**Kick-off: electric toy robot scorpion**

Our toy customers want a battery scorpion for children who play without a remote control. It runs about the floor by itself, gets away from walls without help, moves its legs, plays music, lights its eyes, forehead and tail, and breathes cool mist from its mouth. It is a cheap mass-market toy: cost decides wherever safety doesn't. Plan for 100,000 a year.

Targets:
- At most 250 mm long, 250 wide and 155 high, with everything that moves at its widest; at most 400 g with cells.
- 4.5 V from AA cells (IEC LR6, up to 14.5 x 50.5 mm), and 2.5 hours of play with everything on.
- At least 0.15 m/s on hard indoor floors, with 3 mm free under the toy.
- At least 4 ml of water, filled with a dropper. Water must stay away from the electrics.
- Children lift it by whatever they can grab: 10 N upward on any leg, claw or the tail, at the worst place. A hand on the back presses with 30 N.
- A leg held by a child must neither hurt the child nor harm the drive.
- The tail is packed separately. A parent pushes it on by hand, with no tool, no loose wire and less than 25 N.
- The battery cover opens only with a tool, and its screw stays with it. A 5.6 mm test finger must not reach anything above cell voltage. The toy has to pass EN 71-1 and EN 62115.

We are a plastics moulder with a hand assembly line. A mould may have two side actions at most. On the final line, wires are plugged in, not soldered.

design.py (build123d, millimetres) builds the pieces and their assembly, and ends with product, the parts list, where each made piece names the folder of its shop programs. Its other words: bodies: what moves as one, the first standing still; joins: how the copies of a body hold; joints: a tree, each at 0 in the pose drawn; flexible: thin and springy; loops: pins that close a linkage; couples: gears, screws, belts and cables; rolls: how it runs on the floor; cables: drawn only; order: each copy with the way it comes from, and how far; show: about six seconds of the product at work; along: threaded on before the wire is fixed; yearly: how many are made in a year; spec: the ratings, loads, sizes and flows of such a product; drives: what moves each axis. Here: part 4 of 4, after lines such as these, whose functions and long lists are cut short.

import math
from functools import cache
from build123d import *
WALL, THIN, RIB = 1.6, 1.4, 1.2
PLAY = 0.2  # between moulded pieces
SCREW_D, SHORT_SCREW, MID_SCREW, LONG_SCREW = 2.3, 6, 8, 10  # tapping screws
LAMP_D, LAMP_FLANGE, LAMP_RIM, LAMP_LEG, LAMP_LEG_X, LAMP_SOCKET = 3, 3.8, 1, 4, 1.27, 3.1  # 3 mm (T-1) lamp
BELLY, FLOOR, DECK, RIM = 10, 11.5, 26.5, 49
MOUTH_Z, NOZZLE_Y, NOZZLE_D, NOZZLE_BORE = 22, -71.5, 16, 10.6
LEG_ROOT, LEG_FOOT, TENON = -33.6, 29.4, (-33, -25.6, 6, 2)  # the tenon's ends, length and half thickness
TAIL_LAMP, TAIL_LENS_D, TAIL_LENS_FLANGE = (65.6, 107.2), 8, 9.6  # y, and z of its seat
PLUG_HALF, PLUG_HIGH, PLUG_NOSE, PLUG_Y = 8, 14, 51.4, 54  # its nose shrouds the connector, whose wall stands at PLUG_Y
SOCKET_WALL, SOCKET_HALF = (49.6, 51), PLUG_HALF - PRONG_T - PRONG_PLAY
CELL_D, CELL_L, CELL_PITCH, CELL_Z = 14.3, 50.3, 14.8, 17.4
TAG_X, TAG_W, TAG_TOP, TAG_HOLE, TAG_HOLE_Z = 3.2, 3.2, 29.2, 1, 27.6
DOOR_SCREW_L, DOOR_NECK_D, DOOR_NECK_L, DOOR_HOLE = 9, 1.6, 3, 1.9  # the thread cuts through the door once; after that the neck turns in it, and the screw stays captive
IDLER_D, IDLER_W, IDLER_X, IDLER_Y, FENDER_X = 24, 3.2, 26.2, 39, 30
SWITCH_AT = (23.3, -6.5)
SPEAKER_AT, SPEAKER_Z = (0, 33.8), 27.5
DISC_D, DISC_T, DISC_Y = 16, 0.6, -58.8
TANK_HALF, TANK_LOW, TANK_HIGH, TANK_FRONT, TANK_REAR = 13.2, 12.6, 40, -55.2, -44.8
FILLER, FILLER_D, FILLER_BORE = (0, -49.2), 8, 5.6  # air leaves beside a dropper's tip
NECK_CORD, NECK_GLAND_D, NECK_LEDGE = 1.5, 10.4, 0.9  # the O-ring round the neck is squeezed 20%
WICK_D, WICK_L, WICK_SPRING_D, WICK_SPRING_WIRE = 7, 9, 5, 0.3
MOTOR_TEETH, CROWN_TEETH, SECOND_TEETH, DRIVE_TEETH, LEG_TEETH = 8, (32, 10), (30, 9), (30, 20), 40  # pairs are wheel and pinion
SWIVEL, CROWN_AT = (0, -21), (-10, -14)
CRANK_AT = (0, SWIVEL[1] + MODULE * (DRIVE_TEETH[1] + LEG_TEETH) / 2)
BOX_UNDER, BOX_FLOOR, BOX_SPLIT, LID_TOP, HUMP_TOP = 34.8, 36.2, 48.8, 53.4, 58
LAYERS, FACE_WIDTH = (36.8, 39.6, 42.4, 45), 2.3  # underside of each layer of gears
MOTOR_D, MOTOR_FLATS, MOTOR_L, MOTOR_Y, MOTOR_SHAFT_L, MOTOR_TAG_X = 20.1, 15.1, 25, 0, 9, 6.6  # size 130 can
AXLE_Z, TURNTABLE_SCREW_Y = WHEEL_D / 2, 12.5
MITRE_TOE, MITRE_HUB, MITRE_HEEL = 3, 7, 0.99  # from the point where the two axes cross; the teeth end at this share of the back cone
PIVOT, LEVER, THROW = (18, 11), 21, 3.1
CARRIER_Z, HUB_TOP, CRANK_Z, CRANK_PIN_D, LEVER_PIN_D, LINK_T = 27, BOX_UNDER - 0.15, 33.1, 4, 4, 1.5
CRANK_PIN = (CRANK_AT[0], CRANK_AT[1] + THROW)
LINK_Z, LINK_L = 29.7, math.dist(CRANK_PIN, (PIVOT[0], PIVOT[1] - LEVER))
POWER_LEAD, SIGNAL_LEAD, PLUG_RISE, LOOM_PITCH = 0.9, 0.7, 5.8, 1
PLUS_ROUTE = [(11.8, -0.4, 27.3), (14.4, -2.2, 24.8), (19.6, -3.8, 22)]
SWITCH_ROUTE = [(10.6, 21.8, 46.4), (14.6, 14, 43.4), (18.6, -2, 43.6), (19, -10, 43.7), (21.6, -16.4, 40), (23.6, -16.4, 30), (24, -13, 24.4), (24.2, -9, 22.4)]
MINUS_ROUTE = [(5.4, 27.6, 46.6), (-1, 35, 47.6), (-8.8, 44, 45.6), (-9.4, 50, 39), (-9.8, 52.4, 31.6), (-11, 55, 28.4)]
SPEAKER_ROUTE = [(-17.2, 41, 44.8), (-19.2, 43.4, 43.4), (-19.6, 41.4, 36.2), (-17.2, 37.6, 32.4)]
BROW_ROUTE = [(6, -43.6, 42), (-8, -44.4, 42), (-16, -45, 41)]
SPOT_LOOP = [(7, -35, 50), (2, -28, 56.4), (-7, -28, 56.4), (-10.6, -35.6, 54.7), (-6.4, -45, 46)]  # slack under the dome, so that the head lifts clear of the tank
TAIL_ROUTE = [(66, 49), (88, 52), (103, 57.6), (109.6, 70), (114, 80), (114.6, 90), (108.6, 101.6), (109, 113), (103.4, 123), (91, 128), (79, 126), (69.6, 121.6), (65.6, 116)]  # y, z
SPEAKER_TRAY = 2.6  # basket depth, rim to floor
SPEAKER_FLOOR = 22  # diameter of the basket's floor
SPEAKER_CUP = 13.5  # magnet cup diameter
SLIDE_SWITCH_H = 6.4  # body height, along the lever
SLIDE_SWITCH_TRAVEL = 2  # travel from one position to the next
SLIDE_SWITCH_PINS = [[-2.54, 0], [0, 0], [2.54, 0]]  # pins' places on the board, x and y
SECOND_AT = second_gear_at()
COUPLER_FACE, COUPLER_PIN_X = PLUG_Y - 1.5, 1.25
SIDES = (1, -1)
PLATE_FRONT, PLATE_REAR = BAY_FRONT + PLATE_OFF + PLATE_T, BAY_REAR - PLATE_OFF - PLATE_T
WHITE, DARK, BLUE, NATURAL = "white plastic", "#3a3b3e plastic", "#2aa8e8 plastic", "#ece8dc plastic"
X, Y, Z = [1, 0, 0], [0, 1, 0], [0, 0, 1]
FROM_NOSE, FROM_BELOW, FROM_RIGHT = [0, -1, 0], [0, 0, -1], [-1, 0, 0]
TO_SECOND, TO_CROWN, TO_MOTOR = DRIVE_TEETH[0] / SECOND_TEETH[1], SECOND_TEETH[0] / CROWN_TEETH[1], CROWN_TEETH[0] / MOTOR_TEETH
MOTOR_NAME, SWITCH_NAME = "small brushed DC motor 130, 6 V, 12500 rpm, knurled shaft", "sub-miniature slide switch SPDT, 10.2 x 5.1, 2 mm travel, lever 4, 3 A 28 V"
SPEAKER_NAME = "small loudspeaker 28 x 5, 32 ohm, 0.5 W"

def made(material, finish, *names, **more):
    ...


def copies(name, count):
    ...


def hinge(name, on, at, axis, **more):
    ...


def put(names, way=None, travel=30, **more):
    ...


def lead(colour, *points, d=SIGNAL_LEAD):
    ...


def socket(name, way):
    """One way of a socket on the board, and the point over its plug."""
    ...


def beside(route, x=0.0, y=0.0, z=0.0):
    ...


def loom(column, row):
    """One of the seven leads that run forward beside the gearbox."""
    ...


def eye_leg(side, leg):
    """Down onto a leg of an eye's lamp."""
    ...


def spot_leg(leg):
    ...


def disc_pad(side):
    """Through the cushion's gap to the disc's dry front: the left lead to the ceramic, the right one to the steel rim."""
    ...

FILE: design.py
def motor_tag(side):
    return [(CROWN_AT[0] + side * MOTOR_TAG_X, MOTOR_Y + MOTOR_L + out, BOX_SPLIT) for out in (4.2, 2)]


def speaker_pad(side):
    return [(SPEAKER_AT[0] - (SPEAKER_FLOOR + SPEAKER_CUP) / 4 - out, SPEAKER_AT[1] + side * SPEAKER_CUP / 10, SPEAKER_Z + SPEAKER_TRAY + 1.3 + rise) for out, rise in ((2.4, 0.5), (0, 0))]


def switch_pin(k):
    return SWITCH_AT[0], SWITCH_AT[1] + SLIDE_SWITCH_PINS[k][0], FLOOR + SLIDE_SWITCH_H + 2.8


PLUS_TAG, MINUS_TAG = (CELL_PITCH - TAG_X, PLATE_FRONT, TAG_HOLE_Z), (TAG_X - CELL_PITCH, PLATE_REAR, TAG_HOLE_Z)
CABLES = [
    lead("red", PLUS_TAG, *PLUS_ROUTE, switch_pin(2), d=POWER_LEAD),
    lead("red", *socket("battery", 2), *SWITCH_ROUTE, switch_pin(1), d=POWER_LEAD),
    lead("black", *socket("battery", 1), *MINUS_ROUTE, MINUS_TAG, d=POWER_LEAD),
    lead("red", *socket("motor", 1), (-13.4, 33, 46.6), (-15.6, 31.4, 48.6), *motor_tag(-1), d=POWER_LEAD),
    lead("black", *socket("motor", 2), (-8.4, 33.4, 47), (-4.8, 32.2, 48.6), *motor_tag(1), d=POWER_LEAD),
    lead("white", *socket("speaker", 1), *SPEAKER_ROUTE, *speaker_pad(-1)),
    lead("white", *socket("speaker", 2), *beside(SPEAKER_ROUTE[:1], 0.8, 0.9, 0.8), *beside(SPEAKER_ROUTE[1:], 0, 1.2), *speaker_pad(1)),
    lead("red", *socket("eyes", 3), *loom(2, 0), *eye_leg(1, 1)),
    lead("blue", *socket("eyes", 2), *loom(1, 0), *eye_leg(1, -1)),
    lead("blue", *socket("eyes", 1), *loom(0, 0), *beside(BROW_ROUTE, 0, 1.6, 1.2), *eye_leg(-1, -1)),
    lead("red", *eye_leg(1, 1)[::-1], (15, -46.4, 41), *beside(BROW_ROUTE, 0, 0, -0.6)[:2], (-13, -44.6, 40.6), *eye_leg(-1, 1)),  # the eyes' common plus stays within the face
    lead("red", *socket("brow", 1), (15, 31, 48.6), *loom(0, 2), *beside(SPOT_LOOP, -0.6, 0, 0.8), *spot_leg(-1)),  # the head's lamp has a plug of its own
    lead("green", *socket("brow", 2), (16.6, 31, 48.6), *loom(1, 2), *SPOT_LOOP, (-3.6, -50.4, 43.4), *spot_leg(1)),
    lead("yellow", *socket("mist", 1), (13.4, 35, 47.6), *loom(0, 1), *beside(BROW_ROUTE[:1], 0, -2.4, 0.6), *disc_pad(1)),
    lead("black", *socket("mist", 3), (18.4, 35, 47.6), *loom(2, 1), *beside(BROW_ROUTE[:1], 0, 0, 2.6), (-1.4, -45.6, 42), *disc_pad(-1)),
    *[lead(colour, *socket("tail", way), (side * COUPLER_PIN_X - 1.4, 41.6, 48), *[(side * COUPLER_PIN_X, SOCKET_WALL[0] - out, RIM) for out in (4.2, 3)]) for colour, way, side in (("red", 1, -1), ("blue", 2, 1))],
    *[lead(colour, (side * COUPLER_PIN_X, PLUG_Y + 5.2, RIM), *[(side * COUPLER_PIN_X, y, z) for y, z in TAIL_ROUTE], (side * LAMP_LEG_X, TAIL_LAMP[0], TAIL_LAMP[1] + 7.2)) for colour, side in (("red", -1), ("blue", 1))],
]


def pincer_group(hand, first):
    return {"group": f"{hand} pincer", "steps": [put(f"{hand} claw-1"), put(f"Claw boss-{first}", Z, 12), put(f"{hand} claw base-1", FROM_BELOW, 15), put(copies("Claw screw", 4)[2 * first - 2:2 * first], FROM_BELOW, 15),
                                                 put(f"{hand} arm-1", Z, 20), put(f"Elbow screw-{first}", FROM_BELOW, 20)]}


product = {
    "name": "Spray toy",
    "yearly": 100000,
    "pieces": {
        **made("ABS", WHITE, "Chassis", "Battery door", "Flanks", "Back shell", "Head armour", "Face", "Left arm", "Right arm", "Left claw", "Right claw", "Left claw base", "Right claw base", "Left tail half", "Right tail half"),
        **made("ABS", DARK, "Mouth", "Left leg", "Right leg", "Left carrier", "Right carrier", "Turntable", "Turntable cover"),
        **made("ABS", NATURAL, "Gearbox", "Gearbox lid", "Tank", "Tank lid"),
        **made("ABS", "black plastic", "Sting"),
        **made("ABS", "chrome", "Claw boss"),
        **made("PS", BLUE, "Left eye lens", "Right eye lens", "Forehead lens", "Tail lens"),
        **made("acetal (POM)", NATURAL, "Motor pinion", "Second gear", "Leg gear", "Mitre gear", "Crank", "Clutch collar"),
        **made("PA6", NATURAL, "Crown gear", "Drive gear", "Clutch dog", "Link"),
        **made("PP", "black plastic", "Drive wheel", "Idler"),
        **made("TPE", "black rubber", "Tyre"),
        **made("silicone", "#2aa8e8 rubber", "Disc seal", "Disc cushion", "Fill plug"),
        **made("cold-heading steel C10C", "nickel", "Drive shaft", "Crank shaft", "Gear pin", "Axle", "Idler pin"),
        **made("steel DC01", "nickel", "End contact", "Bridge contact", set=True),
        **made("spring steel", "nickel", "Cell spring"),
        **made("stainless steel 304", "stainless steel", "Wick spring", "Clutch spring"),
        **made("FR4", "green", "Board"),
        "Motor": {"bought": MOTOR_NAME, "material": "steel", "finish": "zinc steel", "grams": 16.6},
        "Motor shaft": {"bought": MOTOR_NAME, "material": "steel", "finish": "steel", "grams": 0.27},
        "Switch": {"bought": SWITCH_NAME, "material": "zinc steel", "finish": "zinc steel", "grams": 0.9},
        "Switch lever": {"bought": SWITCH_NAME, "material": "pom", "finish": "black plastic", "grams": 0.04},
        "Speaker basket": {"bought": SPEAKER_NAME, "material": "zinc steel", "finish": "zinc steel", "grams": 5.2},
        "Speaker cone": {"bought": SPEAKER_NAME, "material": "paper or polyester film", "finish": "black", "grams": 0.16, "flexible": True},
        "Speaker gasket": {"bought": SPEAKER_NAME, "material": "grey board", "finish": "grey", "grams": 0.08},
        "Speaker terminals": {"bought": SPEAKER_NAME, "material": "epoxy board with solder pads", "finish": "green", "grams": 0.03},
        "Mist disc": {"bought": "piezo mesh atomizer disc 16 mm, 110 kHz, 0.7 W", "material": "stainless steel 304", "finish": "stainless steel", "grams": 0.6},
        "Wick": {"bought": "cotton humidifier wick 7 mm", "material": "felt", "finish": "white", "grams": 0.1},  # pressed cotton fibre
        "Tank vent": {"bought": "adhesive ePTFE vent patch 5.5 mm", "material": "PET", "finish": WHITE, "grams": 0.01},  # the membrane lies on a polyester backing with its own adhesive
        "Neck O-ring": {"bought": f"ORING {FILLER_D}x{NECK_CORD}"},
        "Tail socket": {"bought": "two-pole connector 2.5 mm pitch, keyed, 1 A, pin half", "material": "PA6", "finish": WHITE, "grams": 0.25},
        "Tail plug": {"bought": "two-pole connector 2.5 mm pitch, keyed, 1 A, sleeve half", "material": "PA6", "finish": WHITE, "grams": 0.25},
        "Lamp": {"bought": "LED 3", "finish": BLUE},
        "Cell": {"bought": "CELL AA", "grams": 23},
        **{f"{name} screw": {"bought": f"TAPPING {SCREW_D}x{LONG_SCREW}"} for name in ("Back", "Head", "Lid", "Mouth")},
        **{f"{name} screw": {"bought": f"TAPPING {SCREW_D}x{MID_SCREW}"} for name in ("Shoulder", "Elbow", "Turntable", "Board", "Gearbox")},
        "Claw screw": {"bought": f"TAPPING {SCREW_D}x{SHORT_SCREW}"},
        **{f"{name} screw": {"bought": "washer-head tapping screw 2 x 4", "material": "steel", "finish": "zinc steel", "grams": 0.35, "threads": [{"male": True, "d": 2, "pitch": -0.8, "from": [0, 0, 0], "to": [0, 0, -4]}]}
           for name in ("Crank", "Tether")},
        "Door screw": {"bought": f"captive tapping screw {SCREW_D} x {DOOR_SCREW_L}, neck {DOOR_NECK_D} x {DOOR_NECK_L}", "material": "steel", "finish": "zinc steel", "grams": 0.35,
                       "threads": [{"male": True, "d": SCREW_D, "pitch": -0.9, "from": [0, 0, -DOOR_NECK_L], "to": [0, 0, -DOOR_SCREW_L]}]},
    },
    "bodies": {
        "frame": ["Chassis-1"],
        "motor": ["Motor shaft-1", "Motor pinion-1"],
        "crown gear": ["Crown gear-1"],
        "second gear": ["Second gear-1"],
        "drive shaft": ["Drive shaft-1", "Drive gear-1", "Mitre gear-1"],
        "swivel": ["Turntable-1", "Turntable cover-1", *copies("Turntable screw", 2)],
        "axle": ["Axle-1", "Mitre gear-2", *copies("Drive wheel", 2), *copies("Tyre", 2)],
        # The leg gear is loose on the crank, and slips past the dog at about 14 mN m when a leg is held; it is listed with the crank
        "crank": ["Crank-1", "Crank shaft-1", "Leg gear-1", "Clutch dog-1", "Clutch collar-1", "Clutch spring-1", "Crank screw-1"],
        "left link": ["Link-1"],
        "right link": ["Link-2"],
        "left legs": ["Left carrier-1", *copies("Left leg", 3)],
        "right legs": ["Right carrier-1", *copies("Right leg", 3)],
        "left idler": ["Idler-1"],
        "right idler": ["Idler-2"],
        "switch": ["Switch lever-1"],
    },
    "joins": [
        *[[a, b, "press"] for a, b in (("Motor pinion-1", "Motor shaft-1"), ("Drive gear-1", "Drive shaft-1"), ("Mitre gear-1", "Drive shaft-1"), ("Mitre gear-2", "Axle-1"), ("Crank-1", "Crank shaft-1"),
                                       ("Clutch collar-1", "Crank shaft-1"), ("Fill plug-1", "Tank-1"))],
        *[[f"{a}-{k}", b.format(k), "press"] for k in (1, 2) for a, b in (("Drive wheel", "Axle-1"), ("Tyre", "Drive wheel-{}"), ("Gear pin", "Gearbox-1"), ("Idler pin", "Chassis-1"))],
        *[[plate, "Chassis-1", "stake"] for name in ("End contact", "Bridge contact") for plate in copies(name, 2)],  # by an ear that is bent over
        *[[leg, f"{hand} carrier-1", "glue"] for hand in ("Left", "Right") for leg in copies(f"{hand} leg", 3)],
        *[[a, b, "glue"] for a, b in (("Left eye lens-1", "Face-1"), ("Right eye lens-1", "Face-1"), ("Forehead lens-1", "Head armour-1"), ("Tail lens-1", "Left tail half-1"), ("Sting-1", "Left tail half-1"),
                                      ("Lamp-1", "Left eye lens-1"), ("Lamp-2", "Right eye lens-1"), ("Lamp-3", "Forehead lens-1"), ("Lamp-4", "Tail lens-1"), ("Speaker gasket-1", "Chassis-1"), ("Switch-1", "Chassis-1"),
                                      ("Claw boss-1", "Left claw-1"), ("Claw boss-2", "Right claw-1"), ("Left tail half-1", "Right tail half-1"), ("Tank vent-1", "Tank lid-1"))],
        ["Tank lid-1", "Tank-1", "weld"],  # ultrasonic
        ["Cell spring-1", "Bridge contact-2", "solder"], ["Cell spring-2", "Bridge contact-1", "solder"], ["Cell spring-3", "End contact-2", "solder"],
        *[[f"{hand} tail half-1", shell, "snap"] for hand in ("Left", "Right") for shell in ("Flanks-1", "Back shell-1")],
    ],
    "joints": [
        hinge("drive shaft", "frame", (*SWIVEL, BOX_FLOOR), Z),
        # The turntable's journal runs in the gearbox's bush. It is hinged on the shaft inside it, so that the axle follows the difference of the two
        hinge("swivel", "drive shaft", (*SWIVEL, AXLE_Z + MITRE_HUB + 2), Z),
        hinge("axle", "swivel", (*SWIVEL, AXLE_Z), X),
        hinge("second gear", "frame", (*SECOND_AT, LAYERS[2]), Z),
        hinge("crown gear", "frame", (*CROWN_AT, LAYERS[3]), Z),
        hinge("motor", "frame", (CROWN_AT[0], MOTOR_Y, BOX_SPLIT), Y),
        hinge("crank", "frame", (*CRANK_AT, BOX_FLOOR), Z),
        *[hinge(f"{hand} link", "crank", (*CRANK_PIN, z), Z) for hand, z in (("left", LINK_Z + LINK_T / 2), ("right", CRANK_Z - PLAY - LINK_T / 2))],
        *[hinge(f"{hand} legs", "frame", (side * PIVOT[0], PIVOT[1], LEG_FOOT), Z) for hand, side in zip(("left", "right"), SIDES)],
        *[hinge(f"{hand} idler", "frame", (side * IDLER_X, IDLER_Y, IDLER_D / 2), X) for hand, side in zip(("left", "right"), SIDES)],
        {"name": "switch", "type": "slide", "on": "frame", "moves": "switch", "at": [*SWITCH_AT, FLOOR], "axis": Y, "range": [0, SLIDE_SWITCH_TRAVEL]},
    ],
    "loops": [{"between": [f"{hand} link", f"{hand} legs"], "at": [side * PIVOT[0], PIVOT[1] - LEVER, LINK_Z + LINK_T], "axis": Z} for hand, side in zip(("left", "right"), SIDES)],
    "couples": [
        {"follows": "axle", "drive": "swivel", "ratio": 1, "between": ["Mitre gear-2", "Mitre gear-1"]},
        {"follows": "second gear", "drive": "drive shaft", "ratio": -TO_SECOND, "between": ["Second gear-1", "Drive gear-1"]},
        {"follows": "crown gear", "drive": "second gear", "ratio": -TO_CROWN, "between": ["Crown gear-1", "Second gear-1"]},
        {"follows": "motor", "drive": "crown gear", "ratio": TO_MOTOR, "between": ["Motor pinion-1", "Crown gear-1"]},
        {"follows": "crank", "drive": "drive shaft", "ratio": -DRIVE_TEETH[1] / LEG_TEETH, "between": ["Leg gear-1", "Drive gear-1"]},
    ],
    "rolls": {"along": FROM_NOSE, "wheels": [["axle", "Tyre-1"], ["left idler", "Idler-1"], ["right idler", "Idler-2"]], "driven_by": "axle"},
    # At 4.5 V the motor gives 0.7 mN m at 7000 rpm and 2.7 stalled; through 40:1 at 65% that is 175 rpm and 0.2 m/s. Running free takes 2 mN m; against a wall one tyre slips at 7, and the turntable swings round.
    "drives": [{"joint": "drive shaft", "by": ["Motor-1", "Motor shaft-1"], "rated": 0.018, "peak": 0.07, "speed": 1050}],
    # One rail: three AA cells, 4.5 V, 0.55 A in use and 1.2 A for the half second of a stall, through the 3 A slide switch (the only stop) to socket "battery"; on the board, a 1 A resettable fuse and MOSFET Q4, which blocks reversed cells.
    # Motor, 0.26 A: MOSFET Q1 (5 A) with diode D1, socket "motor". Chip U1 reads shunt R7, and after 0.5 s above 0.5 A stops the motor until the toy is switched off; behind that, F2 in the motor's own lead holds 0.35 A and trips at 0.7.
    # Mist disc, 0.2 A: MOSFET Q2 and the tapped coil L1, 65 V peak to peak, clamped at 70 by D3, socket "mist". Chip U2 reads shunt R8, tracks the disc's resonance near 110 kHz, and stops when the wick is dry.
    # Loudspeaker: MOSFET Q3, socket "speaker". Lamps: pins of U1 through 150 ohm, sockets "eyes", "brow" and "tail"; the tail's pair crosses the two-pole connector. There is no brake, encoder or sensor, and no lead crosses a joint.
    "cables": CABLES,
    "order": [
        {"group": "front bridge", "steps": [put("Bridge contact-1"), put("Cell spring-2", Y, 8)]},
        {"group": "rear bridge", "steps": [put("Bridge contact-2"), put("Cell spring-1", FROM_NOSE, 8)]},
        {"group": "minus contact", "steps": [put("End contact-2"), put("Cell spring-3", FROM_NOSE, 8)]},
        pincer_group("Left", 1), pincer_group("Right", 2),
        {"group": "chassis", "steps": [
            put("Chassis-1"), *[put(name, FROM_BELOW, 25) for name in ("End contact-1", "@front bridge", "@rear bridge", "@minus contact")],
            put(copies("Idler", 2), FROM_BELOW, 25), put("Idler pin-1", X, 12), put("Idler pin-2", FROM_RIGHT, 12),
            put(["Switch-1", "Switch lever-1"], Z, 30), put([f"Speaker {part}-1" for part in ("basket", "cone", "gasket", "terminals")], Z, 30), put("Board-1", Z, 25), put(copies("Board screw", 2), Z, 25),
            put("@Left pincer", Z, 40), put("@Right pincer", Z, 40), put(copies("Shoulder screw", 2), FROM_BELOW, 30)]},
        *[{"group": f"{hand} legs", "steps": [put(f"{hand} carrier-1"), *[put(leg, Z, 40) for leg in copies(f"{hand} leg", 3)]]} for hand in ("Left", "Right")],
        {"group": "crank", "steps": [put("Crank-1"), put("Crank shaft-1", Z, 10), put("Link-2", FROM_BELOW, 8), put("Link-1", FROM_BELOW, 8), put("Crank screw-1", FROM_BELOW, 8)]},
        {"group": "drive shaft", "steps": [put("Drive shaft-1"), put("Drive gear-1", Z, 20)]},
        {"group": "motor", "steps": [put(["Motor-1", "Motor shaft-1"]), put("Motor pinion-1", FROM_NOSE, 10)]},
        {"group": "axle", "steps": [put("Axle-1"), put("Mitre gear-2", X, 15), put("Drive wheel-1", X, 10), put("Drive wheel-2", FROM_RIGHT, 10), put("Tyre-1", X, 8), put("Tyre-2", FROM_RIGHT, 8)]},
        {"group": "gearbox", "steps": [
            put("Gearbox-1"), put(copies("Gear pin", 2), Z, 20), put("@crank", FROM_BELOW, 30), *[put(name, Z, 20) for name in ("Leg gear-1", "Clutch dog-1", "Clutch spring-1", "Clutch collar-1")],
            put("@drive shaft", Z, 45), put("Second gear-1", Z, 20), put("Crown gear-1", Z, 20), put("@motor", Z, 20), put("Gearbox lid-1", Z, 15), put(copies("Lid screw", 3), Z, 20)]},
        # The gearbox lies on its back in a nest. Each bank of legs goes on its sleeve and into its link in plain view; then the chassis finds the two sleeves with its columns.
        put("@gearbox"), put("@Left legs", FROM_BELOW, 45), put("@Right legs", FROM_BELOW, 45),
        put("Turntable-1", FROM_BELOW, 25), put("Mitre gear-1", FROM_BELOW, 15), put("@axle", FROM_BELOW, 20), put("Turntable cover-1", FROM_BELOW, 15), put(copies("Turntable screw", 2), FROM_BELOW, 15),
        put("@chassis", FROM_BELOW, 60), put(copies("Gearbox screw", 2), FROM_BELOW, 35),
        {"group": "tank", "steps": [put("Tank-1"), put("Tank lid-1", Y, 8), put("Tank vent-1", Y, 8), put("Wick spring-1", FROM_NOSE, 20), put("Wick-1", FROM_NOSE, 15)]},
        {"group": "face", "steps": [put("Face-1"), put(["Left eye lens-1", "Right eye lens-1"], Y, 25), put(copies("Lamp", 2), Y, 20), put("Disc cushion-1", Y, 25), put("Mist disc-1", Y, 25), put("Disc seal-1", Y, 25),
                                    put("@tank", Y, 25), put("Mouth-1", FROM_NOSE, 20), put(copies("Mouth screw", 2), Y, 25)]},
        put("Neck O-ring-1", Z, 20), put("@face", Z, 50), put("Fill plug-1", FROM_BELOW, 10), put("Tether screw-1", FROM_BELOW, 10),
        put("Flanks-1", path=[[0, 0, 45]]), put("Tail socket-1", Z, 15),
        {"group": "head", "steps": [put("Head armour-1"), put("Forehead lens-1", path=[[0, 6, 0], [0, 0, -15]]), put("Lamp-3", path=[[0, 5, 0], [0, 0, -15]])]},
        put("@head", Z, 35), put(copies("Head screw", 2), FROM_BELOW, 40),
        # The board still lies open: the leads, the head's among them, are plugged in and laid in their saddle before the back shell closes.
        put("Back shell-1", Z, 25), put(copies("Back screw", 3), FROM_BELOW, 55),
        {"group": "tail lamp", "steps": [put("Tail lens-1"), put("Lamp-4", Z, 10)]},
        {"group": "tail", "steps": [put("Left tail half-1"), *[put(name, FROM_RIGHT, 20) for name in ("@tail lamp", "Sting-1", "Tail plug-1", "Right tail half-1")]]},
        put("@tail", Y, 30),
        *[put(name, FROM_BELOW, 25) for name in copies("Cell", 3)],
        put("Battery door-1", path=[[0, 1.9, 0], [0, 0, -15]]), put("Door screw-1", FROM_BELOW, 12),
    ],
    "show": [{"move": {"switch": SLIDE_SWITCH_TRAVEL}, "seconds": 0.4}, {"light": True, "seconds": 0.4}, {"move": {"drive shaft": -1440, "swivel": 1440}, "seconds": 3.2, "steady": True}, {"move": {"drive shaft": -1800}, "seconds": 2}],
    # The loads are three times the toy's weight on whatever a child lifts it by, a hand on its back, and the stalled motor.
    "spec": {"size": [227, 220, 137], "grams": 362, "volts": 4.5, "run_hours": 2.5,
             "loads": [*[{"on": name, "newtons": 10, "way": Z} for name in ("Left leg-1", "Right leg-1", "Left claw-1", "Left tail half-1")], {"on": "Back shell-1", "newtons": 30, "way": FROM_BELOW}, {"joint": "drive shaft", "newton_metres": 0.07}],
             "flows": [{"of": "water", "bar": 0, "in": [*FILLER, TANK_LOW + RIB + 1], "out": [0, DISC_Y + DISC_T / 2 + WICK_L + 0.6, MOUTH_Z], "bore": 1},
                       {"of": "mist", "bar": 0, "in": [0, DISC_Y - DISC_T - 0.2, MOUTH_Z], "out": [0, NOZZLE_Y + 0.5, MOUTH_Z], "bore": 4}]},  # the jet leaves a mesh 3.2 across
}
